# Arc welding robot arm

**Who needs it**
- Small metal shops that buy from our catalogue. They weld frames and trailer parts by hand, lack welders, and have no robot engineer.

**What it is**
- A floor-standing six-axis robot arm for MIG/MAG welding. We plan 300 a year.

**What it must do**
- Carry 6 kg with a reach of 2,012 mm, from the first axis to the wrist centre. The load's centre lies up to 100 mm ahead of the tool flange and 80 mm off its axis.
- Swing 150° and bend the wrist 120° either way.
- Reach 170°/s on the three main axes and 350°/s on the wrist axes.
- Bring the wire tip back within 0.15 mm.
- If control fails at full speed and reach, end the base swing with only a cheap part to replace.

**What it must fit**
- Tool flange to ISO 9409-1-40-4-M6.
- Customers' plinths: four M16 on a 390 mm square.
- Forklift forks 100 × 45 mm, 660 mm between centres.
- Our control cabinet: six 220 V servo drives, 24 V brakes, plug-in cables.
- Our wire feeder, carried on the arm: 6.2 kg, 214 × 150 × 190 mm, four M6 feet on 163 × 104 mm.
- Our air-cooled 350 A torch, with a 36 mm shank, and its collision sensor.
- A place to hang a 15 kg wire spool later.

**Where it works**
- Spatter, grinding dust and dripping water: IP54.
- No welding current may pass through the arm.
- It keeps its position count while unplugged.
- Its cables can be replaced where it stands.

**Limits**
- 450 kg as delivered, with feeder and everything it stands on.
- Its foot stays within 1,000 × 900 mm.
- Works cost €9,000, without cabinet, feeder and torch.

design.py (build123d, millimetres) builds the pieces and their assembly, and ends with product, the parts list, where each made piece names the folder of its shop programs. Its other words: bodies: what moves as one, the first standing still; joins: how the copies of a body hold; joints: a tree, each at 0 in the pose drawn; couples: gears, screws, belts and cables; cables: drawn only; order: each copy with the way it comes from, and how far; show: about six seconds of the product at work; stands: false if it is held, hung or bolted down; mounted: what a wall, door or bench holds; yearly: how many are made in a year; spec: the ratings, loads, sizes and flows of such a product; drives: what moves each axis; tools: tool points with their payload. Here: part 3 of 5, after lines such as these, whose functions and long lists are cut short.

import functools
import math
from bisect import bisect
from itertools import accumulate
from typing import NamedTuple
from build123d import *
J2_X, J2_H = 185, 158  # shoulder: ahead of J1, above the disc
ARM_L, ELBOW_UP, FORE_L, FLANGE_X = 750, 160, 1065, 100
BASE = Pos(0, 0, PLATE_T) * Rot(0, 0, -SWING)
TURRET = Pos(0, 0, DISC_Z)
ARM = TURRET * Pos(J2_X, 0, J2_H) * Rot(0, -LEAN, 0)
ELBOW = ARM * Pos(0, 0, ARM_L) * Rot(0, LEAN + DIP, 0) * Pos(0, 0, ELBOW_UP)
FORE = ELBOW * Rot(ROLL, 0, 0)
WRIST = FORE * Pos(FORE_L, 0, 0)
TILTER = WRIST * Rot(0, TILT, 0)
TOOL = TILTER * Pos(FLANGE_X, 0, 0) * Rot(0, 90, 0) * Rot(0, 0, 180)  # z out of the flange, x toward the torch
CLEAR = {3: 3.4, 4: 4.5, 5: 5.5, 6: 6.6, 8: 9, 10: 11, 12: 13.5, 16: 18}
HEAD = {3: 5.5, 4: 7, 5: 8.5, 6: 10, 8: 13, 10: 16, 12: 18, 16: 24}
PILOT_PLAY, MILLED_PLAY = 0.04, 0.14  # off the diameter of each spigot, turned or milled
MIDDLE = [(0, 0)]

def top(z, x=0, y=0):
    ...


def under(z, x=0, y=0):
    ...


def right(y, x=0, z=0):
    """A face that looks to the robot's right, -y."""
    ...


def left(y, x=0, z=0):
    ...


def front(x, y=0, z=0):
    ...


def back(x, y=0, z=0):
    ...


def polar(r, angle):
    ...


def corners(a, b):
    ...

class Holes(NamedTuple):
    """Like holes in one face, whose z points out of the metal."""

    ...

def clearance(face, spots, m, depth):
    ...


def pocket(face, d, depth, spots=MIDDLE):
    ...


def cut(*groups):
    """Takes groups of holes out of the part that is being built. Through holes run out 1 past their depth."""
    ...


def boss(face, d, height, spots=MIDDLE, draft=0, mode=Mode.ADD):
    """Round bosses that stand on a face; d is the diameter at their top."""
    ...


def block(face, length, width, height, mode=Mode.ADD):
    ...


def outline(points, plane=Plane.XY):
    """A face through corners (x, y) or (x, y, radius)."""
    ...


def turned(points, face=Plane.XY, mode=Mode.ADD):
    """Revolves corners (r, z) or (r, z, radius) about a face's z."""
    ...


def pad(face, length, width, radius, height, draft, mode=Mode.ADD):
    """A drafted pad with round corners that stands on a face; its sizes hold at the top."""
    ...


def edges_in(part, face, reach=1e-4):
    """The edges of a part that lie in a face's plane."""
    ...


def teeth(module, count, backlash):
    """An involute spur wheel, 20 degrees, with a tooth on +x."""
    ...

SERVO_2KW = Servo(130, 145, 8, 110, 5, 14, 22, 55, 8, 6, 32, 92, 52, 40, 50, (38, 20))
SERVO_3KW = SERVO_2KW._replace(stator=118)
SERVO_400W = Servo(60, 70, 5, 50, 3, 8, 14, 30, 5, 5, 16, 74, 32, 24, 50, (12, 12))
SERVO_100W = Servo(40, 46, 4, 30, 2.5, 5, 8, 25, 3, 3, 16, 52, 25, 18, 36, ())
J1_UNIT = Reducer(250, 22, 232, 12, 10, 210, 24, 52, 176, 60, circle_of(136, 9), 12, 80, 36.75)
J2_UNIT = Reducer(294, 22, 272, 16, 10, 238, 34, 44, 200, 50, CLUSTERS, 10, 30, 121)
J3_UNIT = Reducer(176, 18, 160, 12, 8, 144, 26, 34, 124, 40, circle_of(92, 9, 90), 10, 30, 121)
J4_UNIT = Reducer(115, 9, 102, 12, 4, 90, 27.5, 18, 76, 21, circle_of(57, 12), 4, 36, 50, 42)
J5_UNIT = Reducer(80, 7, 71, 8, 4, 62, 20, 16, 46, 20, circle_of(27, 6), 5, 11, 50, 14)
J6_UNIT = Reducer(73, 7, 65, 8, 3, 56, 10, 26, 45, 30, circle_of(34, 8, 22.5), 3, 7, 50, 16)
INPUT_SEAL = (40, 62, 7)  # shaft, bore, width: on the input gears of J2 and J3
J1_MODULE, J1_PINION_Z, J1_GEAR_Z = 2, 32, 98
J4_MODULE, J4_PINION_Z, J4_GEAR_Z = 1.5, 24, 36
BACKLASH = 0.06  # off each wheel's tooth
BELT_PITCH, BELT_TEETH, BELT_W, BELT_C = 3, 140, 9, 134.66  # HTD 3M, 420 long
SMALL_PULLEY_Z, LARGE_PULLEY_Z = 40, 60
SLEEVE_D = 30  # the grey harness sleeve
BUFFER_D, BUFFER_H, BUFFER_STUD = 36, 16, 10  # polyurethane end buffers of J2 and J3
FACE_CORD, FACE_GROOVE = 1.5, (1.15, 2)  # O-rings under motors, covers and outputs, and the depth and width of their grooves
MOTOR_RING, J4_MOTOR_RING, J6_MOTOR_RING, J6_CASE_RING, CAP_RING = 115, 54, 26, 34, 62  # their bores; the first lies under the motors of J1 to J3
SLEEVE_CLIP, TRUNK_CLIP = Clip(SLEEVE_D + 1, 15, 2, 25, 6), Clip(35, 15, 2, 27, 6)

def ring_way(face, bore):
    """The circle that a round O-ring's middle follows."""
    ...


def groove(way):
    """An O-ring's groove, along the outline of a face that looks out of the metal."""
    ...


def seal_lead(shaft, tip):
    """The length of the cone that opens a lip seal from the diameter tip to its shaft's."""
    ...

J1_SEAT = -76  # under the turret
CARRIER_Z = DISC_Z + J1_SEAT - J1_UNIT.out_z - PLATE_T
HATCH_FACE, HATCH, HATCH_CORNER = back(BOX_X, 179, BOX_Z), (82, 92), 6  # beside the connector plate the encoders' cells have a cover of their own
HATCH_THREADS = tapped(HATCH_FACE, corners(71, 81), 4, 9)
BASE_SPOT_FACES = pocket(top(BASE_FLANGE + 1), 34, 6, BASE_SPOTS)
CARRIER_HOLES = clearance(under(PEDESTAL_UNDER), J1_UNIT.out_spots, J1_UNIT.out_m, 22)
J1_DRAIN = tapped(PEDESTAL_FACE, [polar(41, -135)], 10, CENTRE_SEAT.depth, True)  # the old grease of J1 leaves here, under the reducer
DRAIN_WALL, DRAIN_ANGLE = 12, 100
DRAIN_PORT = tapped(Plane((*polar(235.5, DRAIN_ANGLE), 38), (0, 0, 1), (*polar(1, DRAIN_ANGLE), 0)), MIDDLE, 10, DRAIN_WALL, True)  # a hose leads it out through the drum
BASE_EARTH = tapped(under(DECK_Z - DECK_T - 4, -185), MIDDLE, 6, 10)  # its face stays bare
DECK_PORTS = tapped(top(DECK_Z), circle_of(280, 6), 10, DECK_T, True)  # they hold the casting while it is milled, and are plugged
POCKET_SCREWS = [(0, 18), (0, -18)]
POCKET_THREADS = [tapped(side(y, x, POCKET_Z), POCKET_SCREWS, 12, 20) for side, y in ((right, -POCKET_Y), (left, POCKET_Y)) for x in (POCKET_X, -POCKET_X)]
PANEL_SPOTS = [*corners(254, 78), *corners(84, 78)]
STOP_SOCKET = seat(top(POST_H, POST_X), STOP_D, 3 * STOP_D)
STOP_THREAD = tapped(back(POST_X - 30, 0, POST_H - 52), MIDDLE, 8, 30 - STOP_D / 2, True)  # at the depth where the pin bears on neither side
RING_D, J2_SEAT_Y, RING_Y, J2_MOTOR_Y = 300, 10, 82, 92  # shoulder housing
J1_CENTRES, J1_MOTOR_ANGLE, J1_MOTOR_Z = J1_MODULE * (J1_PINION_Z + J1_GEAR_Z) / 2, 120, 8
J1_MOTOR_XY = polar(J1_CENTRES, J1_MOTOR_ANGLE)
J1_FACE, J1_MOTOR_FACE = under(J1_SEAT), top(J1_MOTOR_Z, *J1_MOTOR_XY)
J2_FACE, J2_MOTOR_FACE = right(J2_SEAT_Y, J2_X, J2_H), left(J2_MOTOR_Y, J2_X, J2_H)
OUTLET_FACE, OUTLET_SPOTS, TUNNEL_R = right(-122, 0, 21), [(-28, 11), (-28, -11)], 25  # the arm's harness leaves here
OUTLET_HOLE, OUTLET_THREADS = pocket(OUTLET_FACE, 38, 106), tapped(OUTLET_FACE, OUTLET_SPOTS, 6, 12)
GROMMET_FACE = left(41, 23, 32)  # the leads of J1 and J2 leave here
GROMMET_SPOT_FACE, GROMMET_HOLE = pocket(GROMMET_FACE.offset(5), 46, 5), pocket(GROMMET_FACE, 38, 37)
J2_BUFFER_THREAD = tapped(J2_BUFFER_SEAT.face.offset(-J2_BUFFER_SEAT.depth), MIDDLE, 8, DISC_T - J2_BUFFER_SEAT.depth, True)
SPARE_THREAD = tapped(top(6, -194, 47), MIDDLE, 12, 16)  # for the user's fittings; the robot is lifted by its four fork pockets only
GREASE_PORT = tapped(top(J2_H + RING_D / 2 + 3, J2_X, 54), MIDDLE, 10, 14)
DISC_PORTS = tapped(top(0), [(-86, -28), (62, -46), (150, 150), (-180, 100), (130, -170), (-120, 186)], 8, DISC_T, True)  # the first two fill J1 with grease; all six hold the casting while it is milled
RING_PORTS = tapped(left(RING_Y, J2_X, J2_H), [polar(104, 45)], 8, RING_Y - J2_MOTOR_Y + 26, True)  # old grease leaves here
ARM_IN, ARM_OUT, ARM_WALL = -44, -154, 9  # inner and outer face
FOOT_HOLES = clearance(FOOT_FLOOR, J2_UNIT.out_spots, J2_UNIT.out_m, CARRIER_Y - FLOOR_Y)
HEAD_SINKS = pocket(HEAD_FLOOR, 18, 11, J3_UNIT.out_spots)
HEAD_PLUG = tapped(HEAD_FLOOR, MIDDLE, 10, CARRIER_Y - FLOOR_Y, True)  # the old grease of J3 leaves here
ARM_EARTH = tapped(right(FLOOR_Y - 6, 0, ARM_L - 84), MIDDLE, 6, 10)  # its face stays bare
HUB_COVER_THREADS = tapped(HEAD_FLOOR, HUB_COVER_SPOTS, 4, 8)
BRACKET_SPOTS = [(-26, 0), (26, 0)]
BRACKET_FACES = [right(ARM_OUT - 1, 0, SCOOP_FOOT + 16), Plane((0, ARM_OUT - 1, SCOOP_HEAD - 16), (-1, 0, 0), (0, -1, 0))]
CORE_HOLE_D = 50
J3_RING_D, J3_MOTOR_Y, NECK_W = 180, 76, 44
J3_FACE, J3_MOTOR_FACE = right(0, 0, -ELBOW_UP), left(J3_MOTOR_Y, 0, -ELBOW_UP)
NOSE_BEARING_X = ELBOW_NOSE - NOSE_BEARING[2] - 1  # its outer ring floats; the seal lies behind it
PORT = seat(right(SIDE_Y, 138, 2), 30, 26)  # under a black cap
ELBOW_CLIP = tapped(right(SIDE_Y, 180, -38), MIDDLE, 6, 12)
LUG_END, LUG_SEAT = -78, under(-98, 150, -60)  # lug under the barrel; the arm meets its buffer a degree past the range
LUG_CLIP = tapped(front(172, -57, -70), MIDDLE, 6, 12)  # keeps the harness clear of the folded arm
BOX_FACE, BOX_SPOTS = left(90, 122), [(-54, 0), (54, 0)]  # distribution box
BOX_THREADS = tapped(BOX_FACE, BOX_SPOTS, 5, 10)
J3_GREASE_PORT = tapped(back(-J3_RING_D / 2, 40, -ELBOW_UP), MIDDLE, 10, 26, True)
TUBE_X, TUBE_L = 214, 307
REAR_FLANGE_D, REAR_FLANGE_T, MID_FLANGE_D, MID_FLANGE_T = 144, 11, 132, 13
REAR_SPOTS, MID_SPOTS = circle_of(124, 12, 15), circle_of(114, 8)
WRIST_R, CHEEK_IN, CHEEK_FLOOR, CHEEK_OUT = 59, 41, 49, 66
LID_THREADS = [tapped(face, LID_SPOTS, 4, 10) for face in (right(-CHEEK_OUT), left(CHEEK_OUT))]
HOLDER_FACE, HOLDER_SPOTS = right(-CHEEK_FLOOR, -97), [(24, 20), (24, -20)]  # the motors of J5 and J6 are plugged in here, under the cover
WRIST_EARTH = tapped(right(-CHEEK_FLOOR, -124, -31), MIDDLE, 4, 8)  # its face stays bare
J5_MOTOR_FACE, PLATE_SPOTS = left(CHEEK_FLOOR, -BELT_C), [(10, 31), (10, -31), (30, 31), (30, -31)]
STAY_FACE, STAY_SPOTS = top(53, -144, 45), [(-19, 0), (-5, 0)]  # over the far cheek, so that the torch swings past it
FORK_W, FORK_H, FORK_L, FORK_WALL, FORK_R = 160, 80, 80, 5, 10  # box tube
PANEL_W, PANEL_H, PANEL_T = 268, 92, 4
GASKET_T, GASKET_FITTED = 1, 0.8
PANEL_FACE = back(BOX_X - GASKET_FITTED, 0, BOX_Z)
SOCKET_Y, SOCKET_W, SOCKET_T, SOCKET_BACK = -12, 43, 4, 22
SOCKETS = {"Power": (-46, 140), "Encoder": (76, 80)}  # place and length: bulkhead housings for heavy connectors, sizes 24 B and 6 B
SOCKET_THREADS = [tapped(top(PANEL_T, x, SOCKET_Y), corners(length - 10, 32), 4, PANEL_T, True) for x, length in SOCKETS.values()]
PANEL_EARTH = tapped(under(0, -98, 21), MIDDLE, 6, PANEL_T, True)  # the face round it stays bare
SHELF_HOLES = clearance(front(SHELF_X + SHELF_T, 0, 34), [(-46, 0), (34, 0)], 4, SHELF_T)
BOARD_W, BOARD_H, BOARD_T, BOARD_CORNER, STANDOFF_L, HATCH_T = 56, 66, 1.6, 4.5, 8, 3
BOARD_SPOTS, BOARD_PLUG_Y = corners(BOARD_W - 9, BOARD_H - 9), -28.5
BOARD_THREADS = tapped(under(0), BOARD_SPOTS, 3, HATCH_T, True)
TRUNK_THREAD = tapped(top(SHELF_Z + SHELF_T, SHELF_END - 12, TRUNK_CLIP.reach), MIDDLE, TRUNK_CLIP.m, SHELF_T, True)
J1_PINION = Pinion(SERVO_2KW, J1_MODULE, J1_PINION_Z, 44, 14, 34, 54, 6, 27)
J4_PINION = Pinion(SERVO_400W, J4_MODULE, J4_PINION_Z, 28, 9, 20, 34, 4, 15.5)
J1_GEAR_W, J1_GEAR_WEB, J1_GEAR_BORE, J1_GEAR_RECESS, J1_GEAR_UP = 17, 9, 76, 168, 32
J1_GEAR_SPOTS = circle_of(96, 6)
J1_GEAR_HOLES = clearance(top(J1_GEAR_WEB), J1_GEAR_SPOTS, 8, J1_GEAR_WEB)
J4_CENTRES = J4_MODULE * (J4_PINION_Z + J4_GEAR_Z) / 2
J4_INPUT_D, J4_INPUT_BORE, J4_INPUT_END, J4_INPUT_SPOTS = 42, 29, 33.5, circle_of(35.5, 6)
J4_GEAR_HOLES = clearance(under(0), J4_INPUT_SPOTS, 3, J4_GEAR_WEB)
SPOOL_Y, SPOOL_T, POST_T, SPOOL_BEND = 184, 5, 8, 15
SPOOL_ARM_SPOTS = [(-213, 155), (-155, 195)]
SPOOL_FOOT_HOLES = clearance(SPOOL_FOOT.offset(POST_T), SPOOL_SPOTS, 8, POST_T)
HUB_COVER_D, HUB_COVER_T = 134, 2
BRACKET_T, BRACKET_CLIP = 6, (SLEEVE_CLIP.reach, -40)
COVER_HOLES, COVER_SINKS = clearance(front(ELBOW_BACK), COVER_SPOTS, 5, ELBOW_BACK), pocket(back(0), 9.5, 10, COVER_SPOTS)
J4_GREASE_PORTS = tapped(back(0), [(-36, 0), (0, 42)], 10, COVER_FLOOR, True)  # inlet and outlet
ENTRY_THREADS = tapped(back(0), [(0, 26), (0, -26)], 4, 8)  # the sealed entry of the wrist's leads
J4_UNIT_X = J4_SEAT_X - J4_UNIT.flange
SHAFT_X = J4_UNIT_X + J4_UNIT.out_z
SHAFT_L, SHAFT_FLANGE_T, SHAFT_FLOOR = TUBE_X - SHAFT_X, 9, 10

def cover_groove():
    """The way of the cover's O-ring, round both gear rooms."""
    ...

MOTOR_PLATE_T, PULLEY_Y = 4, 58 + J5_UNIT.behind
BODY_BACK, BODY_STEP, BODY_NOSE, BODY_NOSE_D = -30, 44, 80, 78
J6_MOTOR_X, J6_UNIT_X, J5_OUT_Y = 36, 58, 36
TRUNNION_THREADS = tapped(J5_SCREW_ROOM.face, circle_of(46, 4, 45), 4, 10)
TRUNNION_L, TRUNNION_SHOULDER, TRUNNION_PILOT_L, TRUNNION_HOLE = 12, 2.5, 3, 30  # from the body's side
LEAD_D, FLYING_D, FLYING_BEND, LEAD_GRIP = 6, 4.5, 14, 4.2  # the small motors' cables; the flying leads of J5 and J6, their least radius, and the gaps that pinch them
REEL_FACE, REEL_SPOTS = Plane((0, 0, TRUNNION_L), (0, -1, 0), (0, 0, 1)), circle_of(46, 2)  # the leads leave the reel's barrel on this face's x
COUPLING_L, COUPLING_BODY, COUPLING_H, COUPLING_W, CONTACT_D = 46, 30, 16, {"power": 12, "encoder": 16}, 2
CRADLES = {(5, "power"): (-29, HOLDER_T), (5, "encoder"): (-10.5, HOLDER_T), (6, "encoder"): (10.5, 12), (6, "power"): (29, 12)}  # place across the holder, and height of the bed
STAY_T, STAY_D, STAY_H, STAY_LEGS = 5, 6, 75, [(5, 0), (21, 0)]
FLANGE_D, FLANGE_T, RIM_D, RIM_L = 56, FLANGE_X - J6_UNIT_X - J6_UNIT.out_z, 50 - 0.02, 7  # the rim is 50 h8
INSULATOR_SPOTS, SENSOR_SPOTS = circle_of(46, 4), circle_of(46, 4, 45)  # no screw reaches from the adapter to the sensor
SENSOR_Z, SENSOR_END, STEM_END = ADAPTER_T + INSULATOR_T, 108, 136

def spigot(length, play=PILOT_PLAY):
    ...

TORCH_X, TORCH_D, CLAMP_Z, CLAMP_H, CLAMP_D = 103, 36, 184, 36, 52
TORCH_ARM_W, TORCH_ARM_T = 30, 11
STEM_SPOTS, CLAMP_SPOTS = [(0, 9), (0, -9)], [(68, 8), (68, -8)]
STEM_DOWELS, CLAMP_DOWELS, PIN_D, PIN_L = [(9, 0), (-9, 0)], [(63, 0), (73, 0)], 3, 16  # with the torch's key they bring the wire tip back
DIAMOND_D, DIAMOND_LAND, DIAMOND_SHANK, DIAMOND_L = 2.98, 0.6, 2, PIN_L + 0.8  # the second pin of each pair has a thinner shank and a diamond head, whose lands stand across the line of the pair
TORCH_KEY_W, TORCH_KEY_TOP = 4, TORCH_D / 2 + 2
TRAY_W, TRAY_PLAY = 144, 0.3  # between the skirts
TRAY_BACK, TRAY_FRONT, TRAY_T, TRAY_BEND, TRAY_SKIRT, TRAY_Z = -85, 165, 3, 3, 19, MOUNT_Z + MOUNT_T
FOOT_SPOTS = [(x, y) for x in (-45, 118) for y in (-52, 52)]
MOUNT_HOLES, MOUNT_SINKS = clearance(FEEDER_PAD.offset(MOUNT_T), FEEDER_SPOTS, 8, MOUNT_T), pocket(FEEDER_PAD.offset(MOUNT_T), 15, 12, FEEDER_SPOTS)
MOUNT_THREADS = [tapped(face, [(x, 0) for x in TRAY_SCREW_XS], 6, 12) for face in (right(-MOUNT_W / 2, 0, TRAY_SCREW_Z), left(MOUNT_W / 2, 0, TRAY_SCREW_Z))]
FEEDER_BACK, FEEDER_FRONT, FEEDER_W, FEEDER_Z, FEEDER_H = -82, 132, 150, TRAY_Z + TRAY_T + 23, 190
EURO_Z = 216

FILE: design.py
@functools.cache
def make_diamond_pin():
    """The shank is pressed in up to the head, which bears on two lands, toward +y and -y, and takes up 0.05 either way along x."""
    r, land, shank = DIAMOND_D / 2, DIAMOND_LAND / 2, (DIAMOND_SHANK + 0.01) / 2
    with BuildPart() as pin:
        turned([(0, 0), (shank - 0.2, 0), (shank, 0.4), (shank, TORCH_ARM_T), (r, TORCH_ARM_T), (r, DIAMOND_L - 0.4), (r - 0.2, DIAMOND_L), (0, DIAMOND_L)])
        for side in (1, -1):
            extrude(outline([(side * land, r), (side * 0.8 * r, 0), (side * land, -r), (side * PIN_D, -r), (side * PIN_D, r)], top(TORCH_ARM_T)), DIAMOND_L - TORCH_ARM_T, mode=Mode.SUBTRACT)
    return pin.part


@functools.cache
def make_key(width, length):
    """DIN 6885 A. It lies on x = 0, along z."""
    with BuildPart() as key:
        with BuildSketch(front(0)):
            SlotOverall(length, width, rotation=90)
        extrude(amount=width)
    return key.part


@functools.cache
def make_o_ring(bore, cord):
    with BuildPart() as ring:
        Torus((bore + cord) / 2, cord / 2)
    return ring.part


def make_cover_ring():
    """An O-ring 124 x 1.5, as it lies in the gear cover's groove."""
    path = cover_groove().outer_wire()
    with BuildPart() as ring:
        with BuildSketch(Plane(path @ 0, z_dir=path % 0)):
            Circle(FACE_CORD / 2)
        sweep(path=path)
    return ring.part


@functools.cache
def make_shaft_seal(shaft, bore, w):
    """DIN 3760 A; the open side looks along +z, at the grease."""
    r, h = shaft / 2, (bore - shaft) / 2
    ring = [(0.93, 0), (1, 0.1), (1, 0.9), (0.93, 1), (0.76, 1), (0.72, 0.95), (0.72, 0.28)]
    lip = [(0.3, 0.28), (0.25, 0.42), (0.3, 0.56), (0.3, 0.76), (0.36, 0.8), (0.36, 0.88), (0.3, 0.95), (0.23, 0.95), (0, 0.72), (0.205, 0.28), (0.22, 0)]
    with BuildPart() as seal:
        turned([*[(r + a * h, b * w) for a, b in ring], *[(r + a * w, b * w) for a, b in lip]])
    return seal.part


def make_bearing_ring(bore, outside, w, inner):  # balls and cage are drawn as part of the outer ring
    middle, ball = (bore + outside) / 4, (outside - bore) / 4
    r0, r1 = (bore / 2, middle - 0.3 * ball) if inner else (middle + 0.3 * ball, outside / 2)
    with BuildPart() as ring:
        with BuildSketch(Plane.XZ):
            with Locations(((r0 + r1) / 2, w / 2)):
                Rectangle(r1 - r0, w)
            chamfer(vertices(), 0.04 * w)
            with Locations((middle, w / 2)):
                Circle(ball * (0.52 if inner else 0.46), mode=Mode.SUBTRACT if inner else Mode.ADD)
        revolve(axis=Axis.Z)
    return ring.part


@functools.cache
def make_p_clip(size):
    """Rubber lined. Its screw stands at the origin, and what it holds runs along y."""
    with BuildPart() as clip:
        with BuildSketch(right(0)):
            with Locations((-size.reach, size.up)):
                Circle(size.up)
            with Locations((-size.reach, 0)):
                Rectangle(size.reach + size.m + 1, size.band, align=(Align.MIN, Align.MIN))
            with Locations((-size.reach, size.up)):
                Circle(size.bore / 2 + 0.01, mode=Mode.SUBTRACT)
        extrude(amount=size.width / 2, both=True)
        cut(clearance(top(size.band), MIDDLE, size.m, size.band))
    return clip.part


class Lug(NamedTuple):
    """A ring cable lug."""

    m: int
    ring: float
    t: float
    length: float  # from the screw to the barrel's mouth
    barrel: float

    @property
    def mouth(self):
        return self.length, 0, self.barrel / 2 + 0.2


EARTH_LUG, WRIST_LUG = Lug(6, 11, 2, 17, 5.5), Lug(4, 8, 1.5, 13, 3.5)


def make_earth_lug(size):  # its serrated washer is drawn as part of the ring
    with BuildPart() as lug:
        with BuildSketch():
            Circle(size.ring / 2)
            Rectangle(size.length - size.m - 1, size.barrel - 1, align=(Align.MIN, Align.CENTER))
            Circle(CLEAR[size.m] / 2, mode=Mode.SUBTRACT)
        extrude(amount=size.t)
        boss(back(*size.mouth), size.barrel, 1.5 * size.m)
    return lug.part


@functools.cache
def make_standoff(m, length, stud):
    with BuildPart() as standoff:
        with BuildSketch():
            RegularPolygon(HEAD[m] / 2, 6, major_radius=False)
        extrude(amount=length)
        boss(under(0), m, stud)
        cut(pocket(top(length), m, 2 * m))
    return standoff.part


def make_stop_buffer():
    with BuildPart() as buffer:
        turned([(0, -BUFFER_STUD), (4, -BUFFER_STUD), (4, 0), (BUFFER_D / 2, 0), (BUFFER_D / 2 - 2, BUFFER_H, 3), (0, BUFFER_H)])
    return buffer.part


BARB_L, DRAIN_PORT_L = 24, 30


def make_drain_nipple():
    with BuildPart() as nipple:
        with BuildSketch():
            RegularPolygon(6.5, 6, major_radius=False)
        extrude(amount=6)
        turned([(0, -9), (5, -9), (5, 0), (3, 6), (3, BARB_L - 6), (3.5, BARB_L - 6), (2.8, BARB_L), (0, BARB_L)])
        cut(pocket(top(BARB_L), 4.5, BARB_L + 9))
    return nipple.part


def make_drain_port():  # its screw cap is drawn as part of it
    with BuildPart() as port:
        with BuildSketch():
            RegularPolygon(7, 6, major_radius=False)
        extrude(amount=5)
        turned([(0, -DRAIN_PORT_L), (2.8, -DRAIN_PORT_L), (3.5, 6 - DRAIN_PORT_L), (3, 6 - DRAIN_PORT_L), (3, -DRAIN_WALL), (4, -DRAIN_WALL), (5, 1 - DRAIN_WALL), (5, 5), (6.5, 5), (6.5, 16, 1), (0, 16)])
    return port.part


def make_feeder_foot():
    """Rubber buffer 25 x 20, with a stud above and a thread below."""
    with BuildPart() as foot:
        turned([(3, 0), (12.5, 0), (12.5, 20), (3, 20), (3, 30), (0, 30), (0, 8), (3, 8)])
    return foot.part


RUBBER_TIGHT, BUSH_TIGHT = 0.6, 2.4  # core caps, and the bushes that seal round cables, are so much larger than their holes


def rubber_shank(hole, wall):
    """From the collar through a wall, to a barb behind it."""
    r = (hole + RUBBER_TIGHT) / 2
    return [(r, 0), (r, -wall - 0.8), (r + 0.8, -wall - 0.8), (r - 1, -wall - 4)]


def make_port_cap():
    r = PORT.d / 2
    ribs = [point for z in (-1.5, -5.5) for point in ((r, z), (r + 1, z), (r + 1, z - 1), (r, z - 3))]
    with BuildPart() as cap:
        turned([(0, 9), (0, 13), (21, 12, 9), (21, 0), (r, 0), *ribs, (r - 1, -10), (r - 4, -10), (r - 4, 9)])
    return cap.part


@functools.cache
def make_core_cap():
    r = CORE_HOLE_D / 2
    with BuildPart() as cap:
        turned([(0, 2.5), (r + 4, 2.5, 1.5), (r + 4, 0), *rubber_shank(CORE_HOLE_D, ARM_WALL), (r - 3, -ARM_WALL - 4), (r - 3, 0), (0, 0)])
    return cap.part


GROMMET_WAYS = {"J1 power": (-3, 7, 11), "J2 power": (-3, -7, 13), "J1 encoder": (-13.5, 3.6, LEAD_D), "J2 encoder": (-13.5, -3.6, LEAD_D)}
ENTRY_SPOTS, ENTRY_T, ENTRY_H = corners(7.5, 7.5), 5, 16


def make_grommet():  # its slits are left out
    r = (GROMMET_HOLE.d + BUSH_TIGHT) / 2
    with BuildPart() as grommet:
        turned([(0, 4), (r + 2, 4, 2), (r + 2, 0), (r, 0), (r, -6), (r - 2, -9), (0, -9)])
        cut(*[pocket(top(4), d, 13, [(x, y)]) for x, y, d in GROMMET_WAYS.values()])
    return grommet.part


def make_cable_entry():  # its two halves, its insert and its gasket are drawn as one
    with BuildPart() as entry:
        with BuildSketch():
            RectangleRounded(28, 62, 6)
        extrude(amount=ENTRY_T)
        pad(top(ENTRY_T), 26, 36, 5, ENTRY_H - ENTRY_T, 0)
        cut(pocket(top(ENTRY_H), LEAD_D, ENTRY_H, ENTRY_SPOTS), clearance(top(ENTRY_T), ENTRY_THREADS.spots, 4, ENTRY_T))
    return entry.part


@functools.cache
def make_coupling(kind):  # plug, cap and the shrink sleeves over their cores are drawn as one
    width, half = COUPLING_W[kind], COUPLING_BODY / 2
    with BuildPart() as coupling:
        pad(top(-half), COUPLING_H, width, 0.3, COUPLING_BODY, 0)
        for end in (top(half), under(-half)):
            sizes = ((0, (COUPLING_H - 5, width - 3)), (COUPLING_L / 2 - half, (LEAD_D + 1, LEAD_D + 1)))
            loft([outline([(x, y, 3) for x, y in corners(*size)], end.offset(z)) for z, size in sizes], ruled=True)
        if kind == "power":
            add(make_earth_contact(), mode=Mode.SUBTRACT)
    return coupling.part


def make_earth_contact():  # pin and socket with their crimped cores; they earth the motor and the link that it sits in. The other contacts are left out
    with BuildPart() as contact:
        Cylinder(CONTACT_D / 2, COUPLING_L)
    return contact.part


STRAP_BORE, STRAP_W, STRAP_T = 48, 4.8, 1.4


def make_hose_strap():
    r = STRAP_BORE / 2
    with BuildPart() as strap:
        turned([(r, -STRAP_W / 2), (r + STRAP_T, -STRAP_W / 2), (r + STRAP_T, STRAP_W / 2), (r, STRAP_W / 2)])
        block(left(r + 0.5), 8, 7.5, 5)
    return strap.part


ELBOW_FITTING_R, ELBOW_FITTING_T = 36, 4
ARM_STRANDS, STRAND_R = {"A": (0, 11), "B": (120, 12), "C": (240, 12)}, 7.5  # the cables in the sleeve: angle and diameter


def make_conduit_elbow():  # it is shut round the harness; its sealing insert is drawn as part of it
    r, t = ELBOW_FITTING_R, ELBOW_FITTING_T
    with BuildPart() as fitting:
        extrude(outline([(-35, -19.5, 4), (22, -19.5, 8), (22, 22, 8), (-35, 22, 4)]), t)
        boss(under(0), OUTLET_HOLE.d - MILLED_PLAY, 6)
        for d, mode in ((36, Mode.ADD), (SLEEVE_D, Mode.SUBTRACT)):
            with BuildSketch(top(t)):
                Circle(d / 2)
            revolve(axis=Axis((r, 0, t), (0, 1, 0)), revolution_arc=90, mode=mode)
        boss(front(r, 0, t + r), 38, 10)
        cut(pocket(front(r + 10, 0, t + r), SLEEVE_D + 1, 10), clearance(top(t), OUTLET_SPOTS, 6, t))
        cut(*[pocket(top(t), d, t + 6, [polar(STRAND_R, angle + 90)]) for angle, d in ARM_STRANDS.values()])
    return fitting.part


def make_base_socket(name):  # housing, frame and modules are drawn as one
    length = SOCKETS[name][1]
    with BuildPart() as socket:
        pad(top(0), length, SOCKET_W, 4, SOCKET_T, 0)
        pad(top(SOCKET_T), length - 20, SOCKET_W - 2, 4, 23, 0)
        pad(under(0), length - 30, 34, 2, SOCKET_BACK + PANEL_T, 0)
        block(under(SOCKET_T + 23), length - 28, 35, 14, Mode.SUBTRACT)
        for side, way in ((right, -1), (left, 1)):  # the locking levers' pins
            boss(side(way * (SOCKET_W / 2 - 1), 0, 18), 7, 5, [(25 - length / 2, 0), (length / 2 - 25, 0)])
        cut(clearance(top(SOCKET_T), corners(length - 10, 32), 4, SOCKET_T))
    return socket.part


JUNCTION_L, JUNCTION_W, JUNCTION_H = 96, 104, 70
GLANDS = {20: (24, 24), 12: (15, 18)}  # by their threads: across flats, and height
JUNCTION_PORTS = {  # a gland for each cable, by its face and thread
    **{name: (left(JUNCTION_W / 2, x, z), m) for name, x, z, m in (("B", -22, 22, 20), ("C", 18, 22, 20), ("J3 encoder", -22, 52, 12), ("earth", 18, 52, 12))},
    **{f"J{axis} {name}": (back(-JUNCTION_L / 2, y, z), 12) for axis, y in ((4, 40), (5, 16), (6, -16)) for name, z in (("power", 22), ("encoder", 50))},
    "feeder": (back(-JUNCTION_L / 2, -40, 36), 12),
    "sensor": (right(-JUNCTION_W / 2, 28, 20), 12),
}


def make_distribution_box():
    with BuildPart() as box:
        pad(top(0), JUNCTION_L, JUNCTION_W, 3, JUNCTION_H, 0)
        with BuildSketch():
            SlotOverall(122, 18)
        extrude(amount=3)
        for face, m in JUNCTION_PORTS.values():
            flats, height = GLANDS[m]
            with BuildSketch(face):
                RegularPolygon(flats / 2, 6, major_radius=False)
            extrude(amount=0.7 * height)
            boss(face, flats - 2, height)
        cut(clearance(top(3), BOX_SPOTS, 5, 3))
    return box.part


# ---------------------------------------------------------------- servo motors
def servo_section(motor, scale=1):
    """The body's section, with its corners cleared for the flange screws."""
    side, notch = motor.frame * scale, motor.spots[0][0] - HEAD[motor.m] / 2 - 0.5
    with BuildSketch() as sketch:
        Rectangle(side, side)
        with Locations(*corners(2 * notch + motor.frame, 2 * notch + motor.frame)):
            RectangleRounded(motor.frame, motor.frame, HEAD[motor.m] / 2, mode=Mode.SUBTRACT)
    return sketch.face()


LEAD_OUTLET_H, LEAD_OUTLET_SPOTS = 3, {"power": -2.6, "encoder": 2.6}  # the flying leads leave side by side


def socket_length(thread):
    return 14 if thread > 12 else 10


def plug_length(thread):
    return min(3 * thread, 90) if thread > 12 else 45

@functools.cache
def make_motor_stator(motor):
    shape = servo_section(motor)
    with BuildPart() as stator:
        with BuildSketch():
            RectangleRounded(motor.frame, motor.frame, 0.11 * motor.frame)
        extrude(amount=-motor.flange)
        extrude(shape, motor.stator, dir=(0, 0, -1))
        turned([(motor.shaft + 1, 0), (motor.pilot / 2 - 0.02, 0), (motor.pilot / 2 - 0.02, motor.pilot_l - 0.5), (motor.pilot / 2 - 0.5, motor.pilot_l), (motor.shaft + 1, motor.pilot_l)])
        if motor.plugs:
            boss(motor.outlet, motor.plugs[0], socket_length(motor.plugs[0]))
        else:
            boss(motor.outlet, 12, LEAD_OUTLET_H)
        cut(clearance(top(0), motor.spots, motor.m, motor.flange - 1), pocket(top(0), motor.shaft + 2.4, motor.stator))
        cut(pocket(top(-1.5 * motor.flange), motor.frame / 2 + 1, motor.stator - 2 * motor.flange))
    return stator.part


@functools.cache
def make_motor_rotor(motor):
    """Shaft with its keyway, magnet drum, brake disc and code disc."""
    r, brake, code = motor.shaft / 2, -motor.stator - motor.brake / 2, -motor.stator - motor.brake - motor.encoder / 3
    with BuildPart() as rotor:
        turned([(0, motor.shaft_l), (r - 0.5, motor.shaft_l), (r, motor.shaft_l - 0.5), (r, 0), (r + 1, 0), (r + 1, code), (0, code)])
        boss(under(-1.5 * motor.flange - 0.5), motor.frame / 2, motor.stator - 2 * motor.flange - 1)
        boss(under(brake + 2), 0.6 * motor.frame, 4)
        boss(under(code), 0.4 * motor.frame, 1.5)
        with Locations((r - 0.6 * motor.key, 0, motor.key_z)):
            add(make_key(motor.key, motor.key_l), mode=Mode.SUBTRACT)
        cut(pocket(top(motor.shaft_l), motor.end_m, 2 * motor.end_m))
    return rotor.part


@functools.cache
def make_motor_brake(motor):
    shape = servo_section(motor, 0.98)
    with BuildPart() as brake:
        extrude(top(-motor.stator) * shape, motor.brake, dir=(0, 0, -1))
        cut(pocket(top(-motor.stator), motor.shaft + 2.4, motor.brake), pocket(top(-motor.stator - motor.brake / 2 + 2.3), 0.6 * motor.frame + 2, 4.6))
    return brake.part


@functools.cache
def make_motor_encoder(motor):
    face = top(-motor.stator - motor.brake)
    with BuildPart() as cap:
        with BuildSketch(face):
            RectangleRounded(0.8 * motor.frame, 0.8 * motor.frame, 0.3 * motor.frame)
        extrude(amount=-motor.encoder)
        chamfer(edges_in(cap.part, face.offset(-motor.encoder)), 0.04 * motor.frame)
        for thread, socket in motor.sockets[1:]:
            boss(socket, thread, socket_length(thread))
        cut(pocket(face, 0.5 * motor.frame, motor.encoder * 0.6))
    return cap.part


@functools.cache
def make_plug(thread):
    """A round plug with a screw collar; z = 0 is its socket's foot."""
    r, length, grip = thread / 2, plug_length(thread), socket_length(thread)
    with BuildPart() as plug:
        turned([(r, 1), (1.2 * r, 1), (1.2 * r, 0.36 * length), (r, 0.38 * length), (r, 0.7 * length), (1.1 * r, 0.72 * length), (1.1 * r, 0.86 * length), (0.7 * r, length), (0, length), (0, grip), (r, grip)])
    return plug.part


ANGLED_OUTLETS = {12: (0, 32, 25), 38: (0, 56, 36)}


@functools.cache
def make_angled_plug(thread):
    """Its lead leaves along y."""
    r, grip, (_, length, height) = thread / 2, socket_length(thread), ANGLED_OUTLETS[thread]
    with BuildPart() as plug:
        turned([(r, 1), (1.2 * r, 1), (1.2 * r, grip + 1), (r, grip + 1.5), (r, height + r, 3), (0, height + r), (0, grip), (r, grip)])
        boss(left(0, 0, height), thread - 2, length)
    return plug.part


# ---------------------------------------------------------------- reducers; teeth, main bearings and lip seals are left out
CORD, GROOVE = 3, (2.4, 4.2)  # O-rings of the cycloidal units, and the depth and width of their grooves
CYCLOIDAL = (J1_UNIT, J2_UNIT, J3_UNIT)


def case_ring(unit):
    return unit.body - 2 * GROOVE[0]


def carrier_ring(unit):
    return unit.bore + 18


def make_reducer_case(unit):
    r, inside = (unit.body - PILOT_PLAY) / 2, unit.out_d / 2 + 0.4
    wall = [(r - 0.8, -unit.behind), (r, 0.8 - unit.behind), (r, 0)]
    wall += [(unit.od / 2, 0), (unit.od / 2, unit.flange), (r, unit.flange), (r, unit.nose - 0.8), (r - 0.8, unit.nose)]
    with BuildPart() as case:
        if unit in CYCLOIDAL:
            hole = 58.4 if unit is J1_UNIT else inside - 8
            turned([*wall, (inside, unit.nose), (inside, 1.7 - unit.behind), (hole, 1.7 - unit.behind), (hole, -unit.behind)])
            turned([(r - GROOVE[0], -10 + z * GROOVE[1] / 2) for z in (-1, 1)] + [(r + 1, -10 + z * GROOVE[1] / 2) for z in (1, -1)], mode=Mode.SUBTRACT)
        else:
            hole = (31 if unit is J6_UNIT else unit.bore) / 2
            turned([*wall, (inside, unit.nose), (inside, unit.flange), (hole, unit.flange), (hole, -unit.behind)])
        if unit is J6_UNIT:
            groove(ring_way(under(-unit.behind), J6_CASE_RING))
        cut(clearance(top(unit.flange), unit.spots, unit.m, unit.flange - 1))
    return case.part


def make_reducer_output(unit):
    """The carrier of a cycloidal unit, or the output ring of a strain wave unit, on its own bearing."""
    r, low = (unit.out_d - PILOT_PLAY) / 2, 2 - unit.behind if unit in CYCLOIDAL else unit.flange + 0.3
    with BuildPart() as output:
        turned([(unit.bore / 2, low), (r, low), (r, unit.out_z - 0.5), (r - 0.5, unit.out_z), (unit.bore / 2, unit.out_z)])
        cut(unit.out_threads)
        if unit in CYCLOIDAL:
            middle = (carrier_ring(unit) + CORD) / 2
            turned([(middle + x, unit.out_z + z) for x, z in corners(GROOVE[1], 2 * GROOVE[0])], mode=Mode.SUBTRACT)
            cut(pocket(under(low), 118 if unit is J1_UNIT else 44, 5 if unit is J1_UNIT else 12))
        else:
            groove(ring_way(top(unit.out_z), unit.ring))
        if unit is J6_UNIT:
            cut(pocket(under(low), 31, 5))
    return output.part


J1_INPUT_THREADS = Holes(under(-J1_GEAR_UP), J1_GEAR_SPOTS, 8, 13)
J4_INPUT_THREADS = Holes(under(-J4_INPUT_END), J4_INPUT_SPOTS, 3, 5.5)
J5_SHAFT_D, J5_SHAFT_L, J5_KEY_Z = 10, J5_UNIT.behind + 22, -J5_UNIT.behind - 11
INPUT_END_Y, INPUT_TIP = -14, 34  # the input gears of J2 and J3 end here; they enter their seals by a cone that starts at this diameter


def make_j1_input():
    pilot = (J1_GEAR_BORE - PILOT_PLAY) / 2
    with BuildPart() as shaft:
        turned([(32, -J1_GEAR_UP - 7), (pilot, -J1_GEAR_UP - 7), (pilot, -J1_GEAR_UP), (58, -J1_GEAR_UP), (58, -18), (39.5, -18), (39.5, 40), (32, 40)])
        cut(J1_INPUT_THREADS)
    return shaft.part


def make_input_gear(length):
    """Comes with a cycloidal unit, bored for the motor's shaft; z counts from the motor's flange."""
    motor, r, shoulder = SERVO_2KW, INPUT_SEAL[0] / 2, SERVO_2KW.shaft_l + 4
    with BuildPart() as gear:
        cone = [(r, shoulder - seal_lead(2 * r, INPUT_TIP), 10), (INPUT_TIP / 2, shoulder, 1), (14, shoulder)]
        turned([(motor.shaft / 2, 3), (r - 0.5, 3), (r, 3.5), *cone, (14, length - 14), (CLEAR[8] / 2, length - 14), (CLEAR[8] / 2, motor.shaft_l), (motor.shaft / 2, motor.shaft_l)])
        extrude(top(length - 14) * teeth(1.25, 20, BACKLASH), 14, dir=(0, 0, 1))
        block(top(3, (J1_PINION.key_top + 0.2) / 2), J1_PINION.key_top + 0.2, motor.key, motor.shaft_l - 3, Mode.SUBTRACT)
        cut(clearance(top(length), MIDDLE, 8, 14))
    return gear.part


def make_j4_input():
    r, end = (J4_INPUT_D - PILOT_PLAY) / 2, J4_UNIT.out_z - 1
    with BuildPart() as shaft:
        turned([(J4_INPUT_BORE / 2, -J4_INPUT_END), (r, -J4_INPUT_END), (r, -J4_UNIT.behind - 0.4), (17.5, -J4_UNIT.behind - 0.4), (17.5, end), (J4_INPUT_BORE / 2, end)])
        cut(J4_INPUT_THREADS)
    return shaft.part


def make_j5_input():
    with BuildPart() as shaft:
        boss(top(-J5_SHAFT_L), J5_SHAFT_D, J5_SHAFT_L + 14)
        with Locations((J5_SHAFT_D / 2 - 0.6 * SERVO_100W.key, 0, J5_KEY_Z)):
            add(make_key(SERVO_100W.key, SERVO_100W.key_l), mode=Mode.SUBTRACT)
    return shaft.part


def make_wave_generator():
    """Of J6; z counts from the motor's flange."""
    motor = SERVO_100W
    with BuildPart() as generator:
        turned([(4, 10), (9, 10), (9, 16), (15, 16), (15, 33.8), (6, 33.8), (6, 28), (CLEAR[3] / 2, 28), (CLEAR[3] / 2, motor.shaft_l), (4, motor.shaft_l)])
        block(top(10, 2.7), 5.4, motor.key, motor.shaft_l - 10, Mode.SUBTRACT)
    return generator.part


# ---------------------------------------------------------------- belt drive of J5: HTD 3M
PULLEY_HUB_L, PULLEY_FLANGE, PULLEY_FACE, PULLEY_HUB_D = 7.5, 1.2, 10.3, 24
BELT_Y = PULLEY_Y + PULLEY_HUB_L + PULLEY_FLANGE + PULLEY_FACE / 2
BELT_R1, BELT_R2 = (z * BELT_PITCH / (2 * math.pi) for z in (SMALL_PULLEY_Z, LARGE_PULLEY_Z))
BELT_LEAN = math.asin((BELT_R1 - BELT_R2) / BELT_C)
BELT_RUN, BELT_WRAP = BELT_C * math.cos(BELT_LEAN), BELT_R2 * (math.pi - 2 * BELT_LEAN)
BELT_BACK, BELT_LAND, BELT_TOOTH = 0.8, 0.38, [(0.4, 1.1), (0.8, 0.6), (1, 0)]


def on_belt(s, h):
    """The point s along the loop from the top of the small pulley, and h outside the pitch line."""
    a, r1, r2 = BELT_LEAN, BELT_R1 + h, BELT_R2 + h
    if s < BELT_RUN:
        return r1 * math.sin(a) + s * math.cos(a), r1 * math.cos(a) - s * math.sin(a)
    if (s := s - BELT_RUN) < BELT_WRAP:
        return BELT_C + r2 * math.sin(a + s / BELT_R2), r2 * math.cos(a + s / BELT_R2)
    if (s := s - BELT_WRAP) < BELT_RUN:
        return BELT_C + r2 * math.sin(a) - s * math.cos(a), -r2 * math.cos(a) - s * math.sin(a)
    t = a - (s - BELT_RUN) / BELT_R1
    return r1 * math.sin(t), -r1 * math.cos(t)


def make_belt():
    half = [(u, -BELT_LAND - depth) for u, depth in BELT_TOOTH]
    inside = [on_belt((k + 0.5) * BELT_PITCH + u, h) for k in range(BELT_TEETH) for u, h in [(-u, h) for u, h in half[::-1]] + half]
    a, b = on_belt(0, BELT_BACK), on_belt(BELT_RUN, BELT_BACK)
    with BuildPart() as belt:
        with BuildLine() as line:
            Line(a, b)
            ThreePointArc(b, (BELT_C + BELT_R2 + BELT_BACK, 0), (b[0], -b[1]))
            Line((b[0], -b[1]), (a[0], -a[1]))
            ThreePointArc((a[0], -a[1]), (-BELT_R1 - BELT_BACK, 0), a)
        extrude(top(-BELT_W / 2) * Face(line.wire(), [Wire.make_polygon(inside)]), BELT_W, dir=(0, 0, 1))
    return belt.part


def make_pulley(count, bore):
    r, low = count * BELT_PITCH / (2 * math.pi) - BELT_LAND, PULLEY_HUB_L + PULLEY_FLANGE
    x, y = on_belt((BELT_TEETH - 0.5 if count == SMALL_PULLEY_Z else 60.5) * BELT_PITCH, 0)
    phase = math.degrees(math.atan2(y, x - (0 if count == SMALL_PULLEY_Z else BELT_C)))
    groove = [(r, -1.05), (r - 0.9, -0.85), (r - 1.28, -0.4), (r - 1.28, 0.4), (r - 0.9, 0.85), (r, 1.05)]
    with BuildPart() as pulley:
        extrude(top(low) * Face(Wire.make_polygon([polar(at, phase + 360 * k / count + math.degrees(side / r)) for k in range(count) for at, side in groove])), PULLEY_FACE, dir=(0, 0, 1))
        for z in (PULLEY_HUB_L, low + PULLEY_FACE):
            boss(top(z), 2 * r + 4.5, PULLEY_FLANGE)
        boss(top(0), PULLEY_HUB_D, PULLEY_HUB_L)
        boss(top(0), bore, 30, mode=Mode.SUBTRACT)
        block(top(0, (bore / 2 + 1.4) / 2), bore / 2 + 1.4, SERVO_100W.key, 30, Mode.SUBTRACT)
        cut(pulley_thread(bore))
    return pulley.part


def pulley_thread(bore):
    return Holes(front(PULLEY_HUB_D / 2, 0, PULLEY_HUB_L / 2), MIDDLE, 4, (PULLEY_HUB_D - bore) / 2)


# ---------------------------------------------------------------- welding gear
NECK_Z, NECK_R, NECK_BEND, NOZZLE_FROM, NOZZLE_TO = 277, 60, 50, 38, 98
NECK_WAY = Vector(-math.sin(math.radians(NECK_BEND)), 0, math.cos(math.radians(NECK_BEND)))
NECK_END = Vector(TORCH_X - NECK_R + NECK_R * NECK_WAY.Z, 0, NECK_Z - NECK_R * NECK_WAY.X)
WIRE_TIP = NECK_END + NECK_WAY * (NECK_END.X / -NECK_WAY.X)  # on the J6 axis
TORCH_TOP, SENSOR_GRIP = 162, 14
STEM_THREADS = Holes(top(STEM_END), STEM_SPOTS, 5, 12)
FOOT_THREADS = Holes(under(FEEDER_Z - 3), [(x, -y) for x, y in FOOT_SPOTS], 6, 12)
EURO_THREAD, GAS_THREAD = Holes(front(FEEDER_FRONT + 2, 0, EURO_Z), MIDDLE, 20, 14), Holes(front(FEEDER_FRONT + 2, -45, 152), MIDDLE, 10, 12)
EURO_L = 66


def make_collision_sensor():
    with BuildPart() as sensor:
        turned([(0, SENSOR_Z - 2.5), *[(r, SENSOR_Z + z) for r, z in spigot(2.5)], (28, SENSOR_Z), (28, 74), (26.5, 76), (26.5, SENSOR_END - 2), (24, SENSOR_END), (0, SENSOR_END)])
        cut(clearance(under(SENSOR_Z), SENSOR_SPOTS, 4, SENSOR_GRIP), pocket(top(SENSOR_END), 7.6, SENSOR_END - SENSOR_Z - SENSOR_GRIP, SENSOR_SPOTS))
    return sensor.part


def make_sensor_stem():
    """The sprung stem in its rubber boot."""
    with BuildPart() as stem:
        turned([(0, SENSOR_END), (19, SENSOR_END), (19, 114), (17, 117), (18.5, 121), (16, 125), (17, 129), (15.5, STEM_END), (0, STEM_END)])
        cut(STEM_THREADS, Holes(top(STEM_END), STEM_DOWELS, PIN_D, PIN_L - TORCH_ARM_T + 1))
    return stem.part


def make_torch():
    r, collar = TORCH_D / 2, CLAMP_Z + CLAMP_H
    with BuildPart() as torch:
        turned([(0, TORCH_TOP), (r, TORCH_TOP), (r, collar), (22, collar), (22, collar + 24, 4), (13, collar + 38), (10, collar + 40), (10, NECK_Z), (0, NECK_Z)], top(0, TORCH_X))
        with BuildSketch(top(NECK_Z, TORCH_X)):
            Circle(10)
        revolve(axis=Axis((TORCH_X - NECK_R, 0, NECK_Z), (0, -1, 0)), revolution_arc=NECK_BEND)
        boss(Plane(NECK_END, z_dir=NECK_WAY), 20, NOZZLE_FROM)
        block(top(CLAMP_Z + 6, TORCH_X + TORCH_KEY_TOP / 2), TORCH_KEY_TOP, TORCH_KEY_W - 0.02, CLAMP_H - 6)
    return torch.part


def make_gas_nozzle():
    """With the contact tip and the wire's end in it."""
    tip = (WIRE_TIP - NECK_END).length
    with BuildPart() as nozzle:
        turned([(0, NOZZLE_FROM), (11.5, NOZZLE_FROM), (11.5, 52), (10.5, 53), (10.5, 76), (7.5, NOZZLE_TO), (6.5, NOZZLE_TO), (8.5, 70), (3.5, 70), (3, NOZZLE_TO - 2), (0.6, NOZZLE_TO - 1), (0.6, tip), (0, tip)], Plane(NECK_END, z_dir=NECK_WAY))
    return nozzle.part


def make_wire_feeder():
    length, middle = FEEDER_FRONT - FEEDER_BACK, (FEEDER_FRONT + FEEDER_BACK) / 2
    with BuildPart() as feeder:
        block(top(FEEDER_Z, middle), length, FEEDER_W, FEEDER_H)
        fillet(feeder.edges().filter_by(Axis.X), 5)
        for side, way in ((right, -1), (left, 1)):
            for x in (-26, 72):  # two banks of louvres in each door
                for z in range(204, 259, 18):
                    face = side(way * FEEDER_W / 2, x, z)
                    loft([outline([(a, b, 3) for a, b in corners(78, 12)], face), outline([(a, b + 3.5 * way, 1) for a, b in corners(68, 4)], face.offset(5))], ruled=True)
            boss(side(way * FEEDER_W / 2, 122, 176), 7, 2)
            boss(side(way * FEEDER_W / 2, -72, 176), 7, 2)
        pad(front(FEEDER_FRONT, 0, FEEDER_Z + FEEDER_H / 2), FEEDER_W - 14, FEEDER_H - 14, 4, 2, 0, Mode.ADD)
        boss(front(FEEDER_FRONT, -32, 278), 24, 14, draft=8)  # wire inching knob
        boss(back(FEEDER_BACK, 30, 170), 16, 10)  # control socket
        boss(back(FEEDER_BACK, 0, EURO_Z), 20, 16)  # wire inlet
        boss(back(FEEDER_BACK, -30, 170), 26, 12)  # socket for the welding current
        boss(back(FEEDER_BACK, 30, 260), 10, 14)  # gas inlet
        boss(FOOT_THREADS.face.offset(-3), 25, 3, FOOT_THREADS.spots)
        cut(FOOT_THREADS, EURO_THREAD, GAS_THREAD)
    return feeder.part


def make_euro_connector():
    with BuildPart() as connector:
        turned([(0, -10), (10, -10), (10, 0), (17, 0), (17, 14), (12, 14), (12, 24), (16, 24), (16, 44), (12, 46), (12, EURO_L), (0, EURO_L)])
    return connector.part


def make_gas_nipple():
    with BuildPart() as nipple:
        turned([(0, -9), (5, -9), (5, 0), (8, 0), (8, 8), (11, 8), (11, 28), (6, 30), (4.5, 32), (4.5, 54), (0, 54)])
    return nipple.part


# ---------------------------------------------------------------- where the drives and fittings stand
def at(frame, face, spots=MIDDLE):
    return [frame * face.location * Pos(x, y) for x, y in spots]


def on(frame, holes, above=0):
    return [frame * place for place in holes.places(above)]


def sunk(frame, sinks):
    return on(frame, sinks, -sinks.depth)


PANEL = BASE * PANEL_FACE.location
HATCH_COVER = BASE * HATCH_FACE.offset(GASKET_FITTED).location
BOARD = HATCH_COVER * BOARD_THREADS.face.offset(STANDOFF_L).location
INLETS = {name: PANEL * Pos(x, SOCKET_Y, PANEL_T) for name, (x, _) in SOCKETS.items()}
DRAIN_NIPPLE, DRAIN_CAP = on(BASE, J1_DRAIN)[0], on(BASE, DRAIN_PORT)[0]
STOP = sunk(BASE, STOP_SOCKET)[0]
BUFFERS = [TURRET * J2_BUFFER_THREAD.face.location, ELBOW * LUG_SEAT.location]
FORKS = [BASE * holes.face.location for holes in POCKET_THREADS]
J1_CASE = TURRET * J1_FACE.location
J1_GEAR = TURRET * Pos(0, 0, J1_SEAT + J1_GEAR_UP) * Rot(0, 0, J1_MOTOR_ANGLE)
J1_MOTOR = TURRET * under(J1_MOTOR_Z, *J1_MOTOR_XY).location
J1_ROTOR = J1_MOTOR * Rot(0, 0, 180 - J1_MOTOR_ANGLE + 180 / J1_PINION_Z)
J1_CARRIER = BASE * under(CARRIER_Z + J1_UNIT.out_z).location
J2_CASE, J2_CARRIER = TURRET * J2_FACE.location, ARM * right(J2_SEAT_Y).location
J2_MOTOR = TURRET * right(J2_MOTOR_Y, J2_X, J2_H).location
J3_CASE, J3_CARRIER = ELBOW * J3_FACE.location, ARM * right(0, 0, ARM_L).location
J3_MOTOR = ELBOW * right(J3_MOTOR_Y, 0, -ELBOW_UP).location * Rot(0, 0, 180)
J2_GEAR_L, J3_GEAR_L = J2_MOTOR_Y - INPUT_END_Y, J3_MOTOR_Y - INPUT_END_Y
J4_CASE, J4_OUTPUT = ELBOW * front(J4_UNIT_X).location, FORE * front(J4_UNIT_X).location
J4_GEAR = ELBOW * front(J4_PINION.shoulder).location
J4_MOTOR = ELBOW * front(0, J4_CENTRES).location * Rot(0, 0, 90)
J4_ROTOR = J4_MOTOR * Rot(0, 0, 180 / J4_PINION_Z)
NOSE, ENTRY = ELBOW * front(NOSE_BEARING_X).location, ELBOW * ENTRY_THREADS.face.location
SHAFT, TUBE = FORE * front(SHAFT_X).location, FORE * front(TUBE_X).location
J5_CASE, J5_OUTPUT = [frame * right(CHEEK_FLOOR + J5_UNIT.flange).location for frame in (WRIST, TILTER)]
J5_MOTOR = WRIST * J5_MOTOR_FACE.offset(J5_UNIT.behind).location  # on standoffs, a little short of the reducer's back
PULLEYS = [WRIST * left(PULLEY_Y, x).location for x in (-BELT_C, 0)]
TRUNNION = TILTER * TRUNNION_THREADS.face.location
SUPPORT = TRUNNION * Pos(0, 0, TRUNNION_SHOULDER)
REEL, HOLDER = TRUNNION * REEL_FACE.location, WRIST * HOLDER_FACE.location
COUPLINGS = {key: HOLDER * Pos(0, y, bed + COUPLING_H / 2) * Rot(0, 90, 0) for key, (y, bed) in CRADLES.items()}
LIDS = [WRIST * holes.face.location for holes in LID_THREADS]
STAY = WRIST * STAY_FACE.location
STAY_ARCH = STAY * Pos(sum(x for x, _ in STAY_LEGS) / 2, 0, STAY_H - 10) * Rot(0, -25, 0) * Pos(0, 0, 8) * Rot(-30, 0, 0)  # in the wire, x along the hose
STRAP = STAY_ARCH * Pos(0, 0, STRAP_BORE / 2 - STAY_D / 2 - 0.7) * Rot(0, 90, 0)  # through the arch and round the hose
J6_MOTOR, J6_CASE = TILTER * front(J6_MOTOR_X).location, TILTER * front(J6_UNIT_X).location
J6_OUTPUT = TOOL * Pos(0, 0, -FLANGE_T - J6_UNIT.out_z)
CAP, CLAMP = TILTER * back(BODY_BACK).location, TOOL * Pos(TORCH_X, 0, CLAMP_Z)
BRACKETS = [ARM * face.location for face in BRACKET_FACES]
OUTLET, GROMMET, JUNCTION = TURRET * OUTLET_FACE.location, TURRET * GROMMET_FACE.location, ELBOW * BOX_FACE.location
SPOOL = TURRET * right(SPOOL_Y).location
EURO, NIPPLE = ELBOW * EURO_THREAD.face.location, ELBOW * GAS_THREAD.face.location
CLIPS = [*[bracket * under(0, *BRACKET_CLIP).location for bracket in BRACKETS], ELBOW * ELBOW_CLIP.face.location * Rot(0, 0, 37), ELBOW * LUG_CLIP.face.location * Rot(0, 0, 90)]
TRUNK_HOLD = BASE * TRUNK_THREAD.face.location * Rot(0, 0, 90)
LUGS = [BASE * BASE_EARTH.face.location * Rot(0, 0, 90), PANEL * PANEL_EARTH.face.location, ARM * ARM_EARTH.face.location * Rot(0, 0, 90), WRIST * WRIST_EARTH.face.location * Rot(0, 0, 180)]
MOTORS = {1: (SERVO_2KW, J1_MOTOR, J1_ROTOR), 2: (SERVO_3KW, J2_MOTOR, J2_MOTOR), 3: (SERVO_2KW, J3_MOTOR, J3_MOTOR), 4: (SERVO_400W, J4_MOTOR, J4_ROTOR), 5: (SERVO_100W, J5_MOTOR, J5_MOTOR), 6: (SERVO_100W, J6_MOTOR, J6_MOTOR)}
KEYS = {axis: rotor * Pos(motor.shaft / 2 - 0.6 * motor.key, 0, motor.key_z) for axis, (motor, _, rotor) in MOTORS.items()}
PLUGS = {axis: [place * face.location for _, face in motor.sockets] for axis, (motor, place, _) in MOTORS.items()}
ANGLED = {axis: PLUGS[axis][0] * Rot(0, 0, turn) for axis, turn in ((2, 90), (4, 90))}  # power plugs whose leads leave to the side
WASHER = (17, 30, 3)  # under the base's screws
RING_DOWN, FACE_RING_DOWN = GROOVE[0] - CORD / 2, FACE_GROOVE[0] - FACE_CORD / 2  # an O-ring's middle lies this far under its face

ORANGE, BLACK, DARK, ZINC = "#f85a12 paint", "#141416 paint", "blackened steel", "zinc steel"


class Screws(NamedTuple):
    body: str
    m: int
    length: int
    places: list
    finish: str = DARK
    standard: str = "ISO4762"


def motor_screws(body, axis, length):
    motor, place, _ = MOTORS[axis]
    return Screws(body, motor.m, length, at(place, under(-motor.flange), motor.spots))


def case_screws(body, unit, length, place, finish=DARK):
    return Screws(body, unit.m, length, at(place, top(unit.flange), unit.spots), finish)


def key_screw(body, length, frame, holes, key_top):
    """A set screw that bears on a key."""
    return Screws(body, holes.d, length, on(frame, holes, key_top + length - holes.face.origin.X), DARK, "ISO4026")


SCREWS = {
    "Base screw": Screws("base", 16, 40, on(BASE, BASE_SPOT_FACES, WASHER[2] - BASE_SPOT_FACES.depth)),
    "Pocket screw": Screws("base", 12, 20, [p for fork in FORKS for p in at(fork, top(FORK_WALL), POCKET_SCREWS)]),
    "Panel screw": Screws("base", 5, 12, at(PANEL, top(PANEL_T), PANEL_SPOTS)),
    "Socket screw": Screws("base", 4, 8, [p for holes in SOCKET_THREADS for p in on(PANEL, holes, SOCKET_T)]),
    "Shelf screw": Screws("base", 4, 6, on(BASE, SHELF_HOLES), ZINC),
    "Board screw": Screws("base", 3, 6, at(BOARD, top(BOARD_T), BOARD_SPOTS), ZINC),
    "Battery cover screw": Screws("base", 4, 10, on(BASE, HATCH_THREADS, GASKET_FITTED + HATCH_T)),
    "Trunk clip screw": Screws("base", 6, 6, at(TRUNK_HOLD, top(TRUNK_CLIP.band))),
    "Stop screw": Screws("base", 8, 12, on(BASE, STOP_THREAD, 12 - STOP_THREAD.depth - 0.05), DARK, "ISO4026"),
    "Deck plug": Screws("base", 10, 10, on(BASE, DECK_PORTS), DARK, "ISO4026"),
    "Base earth screw": Screws("base", 6, 10, at(LUGS[0], top(EARTH_LUG.t)), ZINC),
    "Plate earth screw": Screws("base", 6, 6, at(LUGS[1], top(EARTH_LUG.t)), ZINC),
    "J1 carrier screw": Screws("base", 12, 40, on(BASE, CARRIER_HOLES, -2)),
    "J1 case screw": case_screws("turret", J1_UNIT, 35, J1_CASE),
    "J1 gear screw": Screws("J1 gear", 8, 20, on(J1_GEAR, J1_GEAR_HOLES)),
    "J1 pinion screw": key_screw("J1 rotor", 8, J1_ROTOR, J1_PINION.thread, J1_PINION.key_top),
    "J1 motor screw": motor_screws("turret", 1, 25),
    "Outlet screw": Screws("turret", 6, 12, on(TURRET, OUTLET_THREADS, ELBOW_FITTING_T), ORANGE),
    "Blanking screw": Screws("turret", 12, 12, on(TURRET, SPARE_THREAD), ORANGE),
    "Turret grease plug": Screws("turret", 10, 10, on(TURRET, GREASE_PORT), ORANGE, "ISO4026"),
    "Port plug": Screws("turret", 8, 8, on(TURRET, DISC_PORTS) + on(TURRET, RING_PORTS), ORANGE, "ISO4026"),
    "Spool post screw": Screws("turret", 8, 20, on(TURRET, SPOOL_FOOT_HOLES)),
    "Spool arm screw": Screws("turret", 8, 22, at(SPOOL, top(SPOOL_T), SPOOL_ARM_SPOTS)),
    "J2 case screw": case_screws("turret", J2_UNIT, 40, J2_CASE, ORANGE),
    "J2 motor screw": motor_screws("turret", 2, 25),
    "J2 end screw": Screws("J2 rotor", 8, 65, at(J2_MOTOR, top(J2_GEAR_L))),
    "J2 carrier screw": Screws("lower arm", 10, 45, on(ARM, FOOT_HOLES), ORANGE),
    "J3 carrier screw": Screws("lower arm", 10, 35, sunk(ARM, HEAD_SINKS)),
    "Arm grease plug": Screws("lower arm", 10, 10, on(ARM, HEAD_PLUG, -0.5), DARK, "ISO4026"),
    "Hub cover screw": Screws("lower arm", 4, 8, on(ARM, HUB_COVER_THREADS, HUB_COVER_T), ORANGE, "ISO7380"),
    "Bracket screw": Screws("lower arm", 6, 16, [p for bracket in BRACKETS for p in at(bracket, top(BRACKET_T), BRACKET_SPOTS)], ORANGE),
    "Arm clip screw": Screws("lower arm", 6, 8, [clip * Pos(0, 0, SLEEVE_CLIP.band) for clip in CLIPS[:2]]),
    "Arm earth screw": Screws("lower arm", 6, 10, at(LUGS[2], top(EARTH_LUG.t)), ZINC),
    "J3 case screw": case_screws("elbow", J3_UNIT, 35, J3_CASE, ORANGE),
    "J3 motor screw": motor_screws("elbow", 3, 25),
    "J3 end screw": Screws("J3 rotor", 8, 50, at(J3_MOTOR, top(J3_GEAR_L))),
    "J4 case screw": Screws("elbow", 4, 16, at(J4_CASE, under(0), J4_UNIT.spots)),

    "J4 gear screw": Screws("J4 gear", 3, 16, on(J4_GEAR, J4_GEAR_HOLES)),
    "J4 pinion screw": key_screw("J4 rotor", 5, J4_ROTOR, J4_PINION.thread, J4_PINION.key_top),
    "J4 motor screw": motor_screws("elbow", 4, 14),
    "Gear cover screw": Screws("elbow", 5, 35, sunk(ELBOW, COVER_SINKS), ORANGE),
    "Elbow grease plug": Screws("elbow", 10, 10, on(ELBOW, J3_GREASE_PORT, -1) + on(ELBOW, J4_GREASE_PORTS), ORANGE, "ISO4026"),
    "Elbow clip screw": Screws("elbow", 6, 12, [clip * Pos(0, 0, SLEEVE_CLIP.band) for clip in CLIPS[2:]]),
    "Entry screw": Screws("elbow", 4, 10, on(ELBOW, ENTRY_THREADS, ENTRY_T)),
    "Box screw": Screws("elbow", 5, 10, on(ELBOW, BOX_THREADS, 3)),
    "Feeder plate screw": Screws("elbow", 8, 25, sunk(ELBOW, MOUNT_SINKS)),
    "Tray screw": Screws("elbow", 6, 12, [p for holes in MOUNT_THREADS for p in on(ELBOW, holes, TRAY_T + TRAY_PLAY / 2)], ZINC),
    "Foot screw": Screws("elbow", 6, 10, at(ELBOW, under(TRAY_Z), FOOT_SPOTS), ZINC),
    "J4 shaft screw": Screws("forearm", 4, 16, at(SHAFT, top(SHAFT_FLOOR), J4_UNIT.out_spots)),
    "Tube screw": Screws("forearm", 6, 20, at(TUBE, top(REAR_FLANGE_T), REAR_SPOTS), ORANGE),
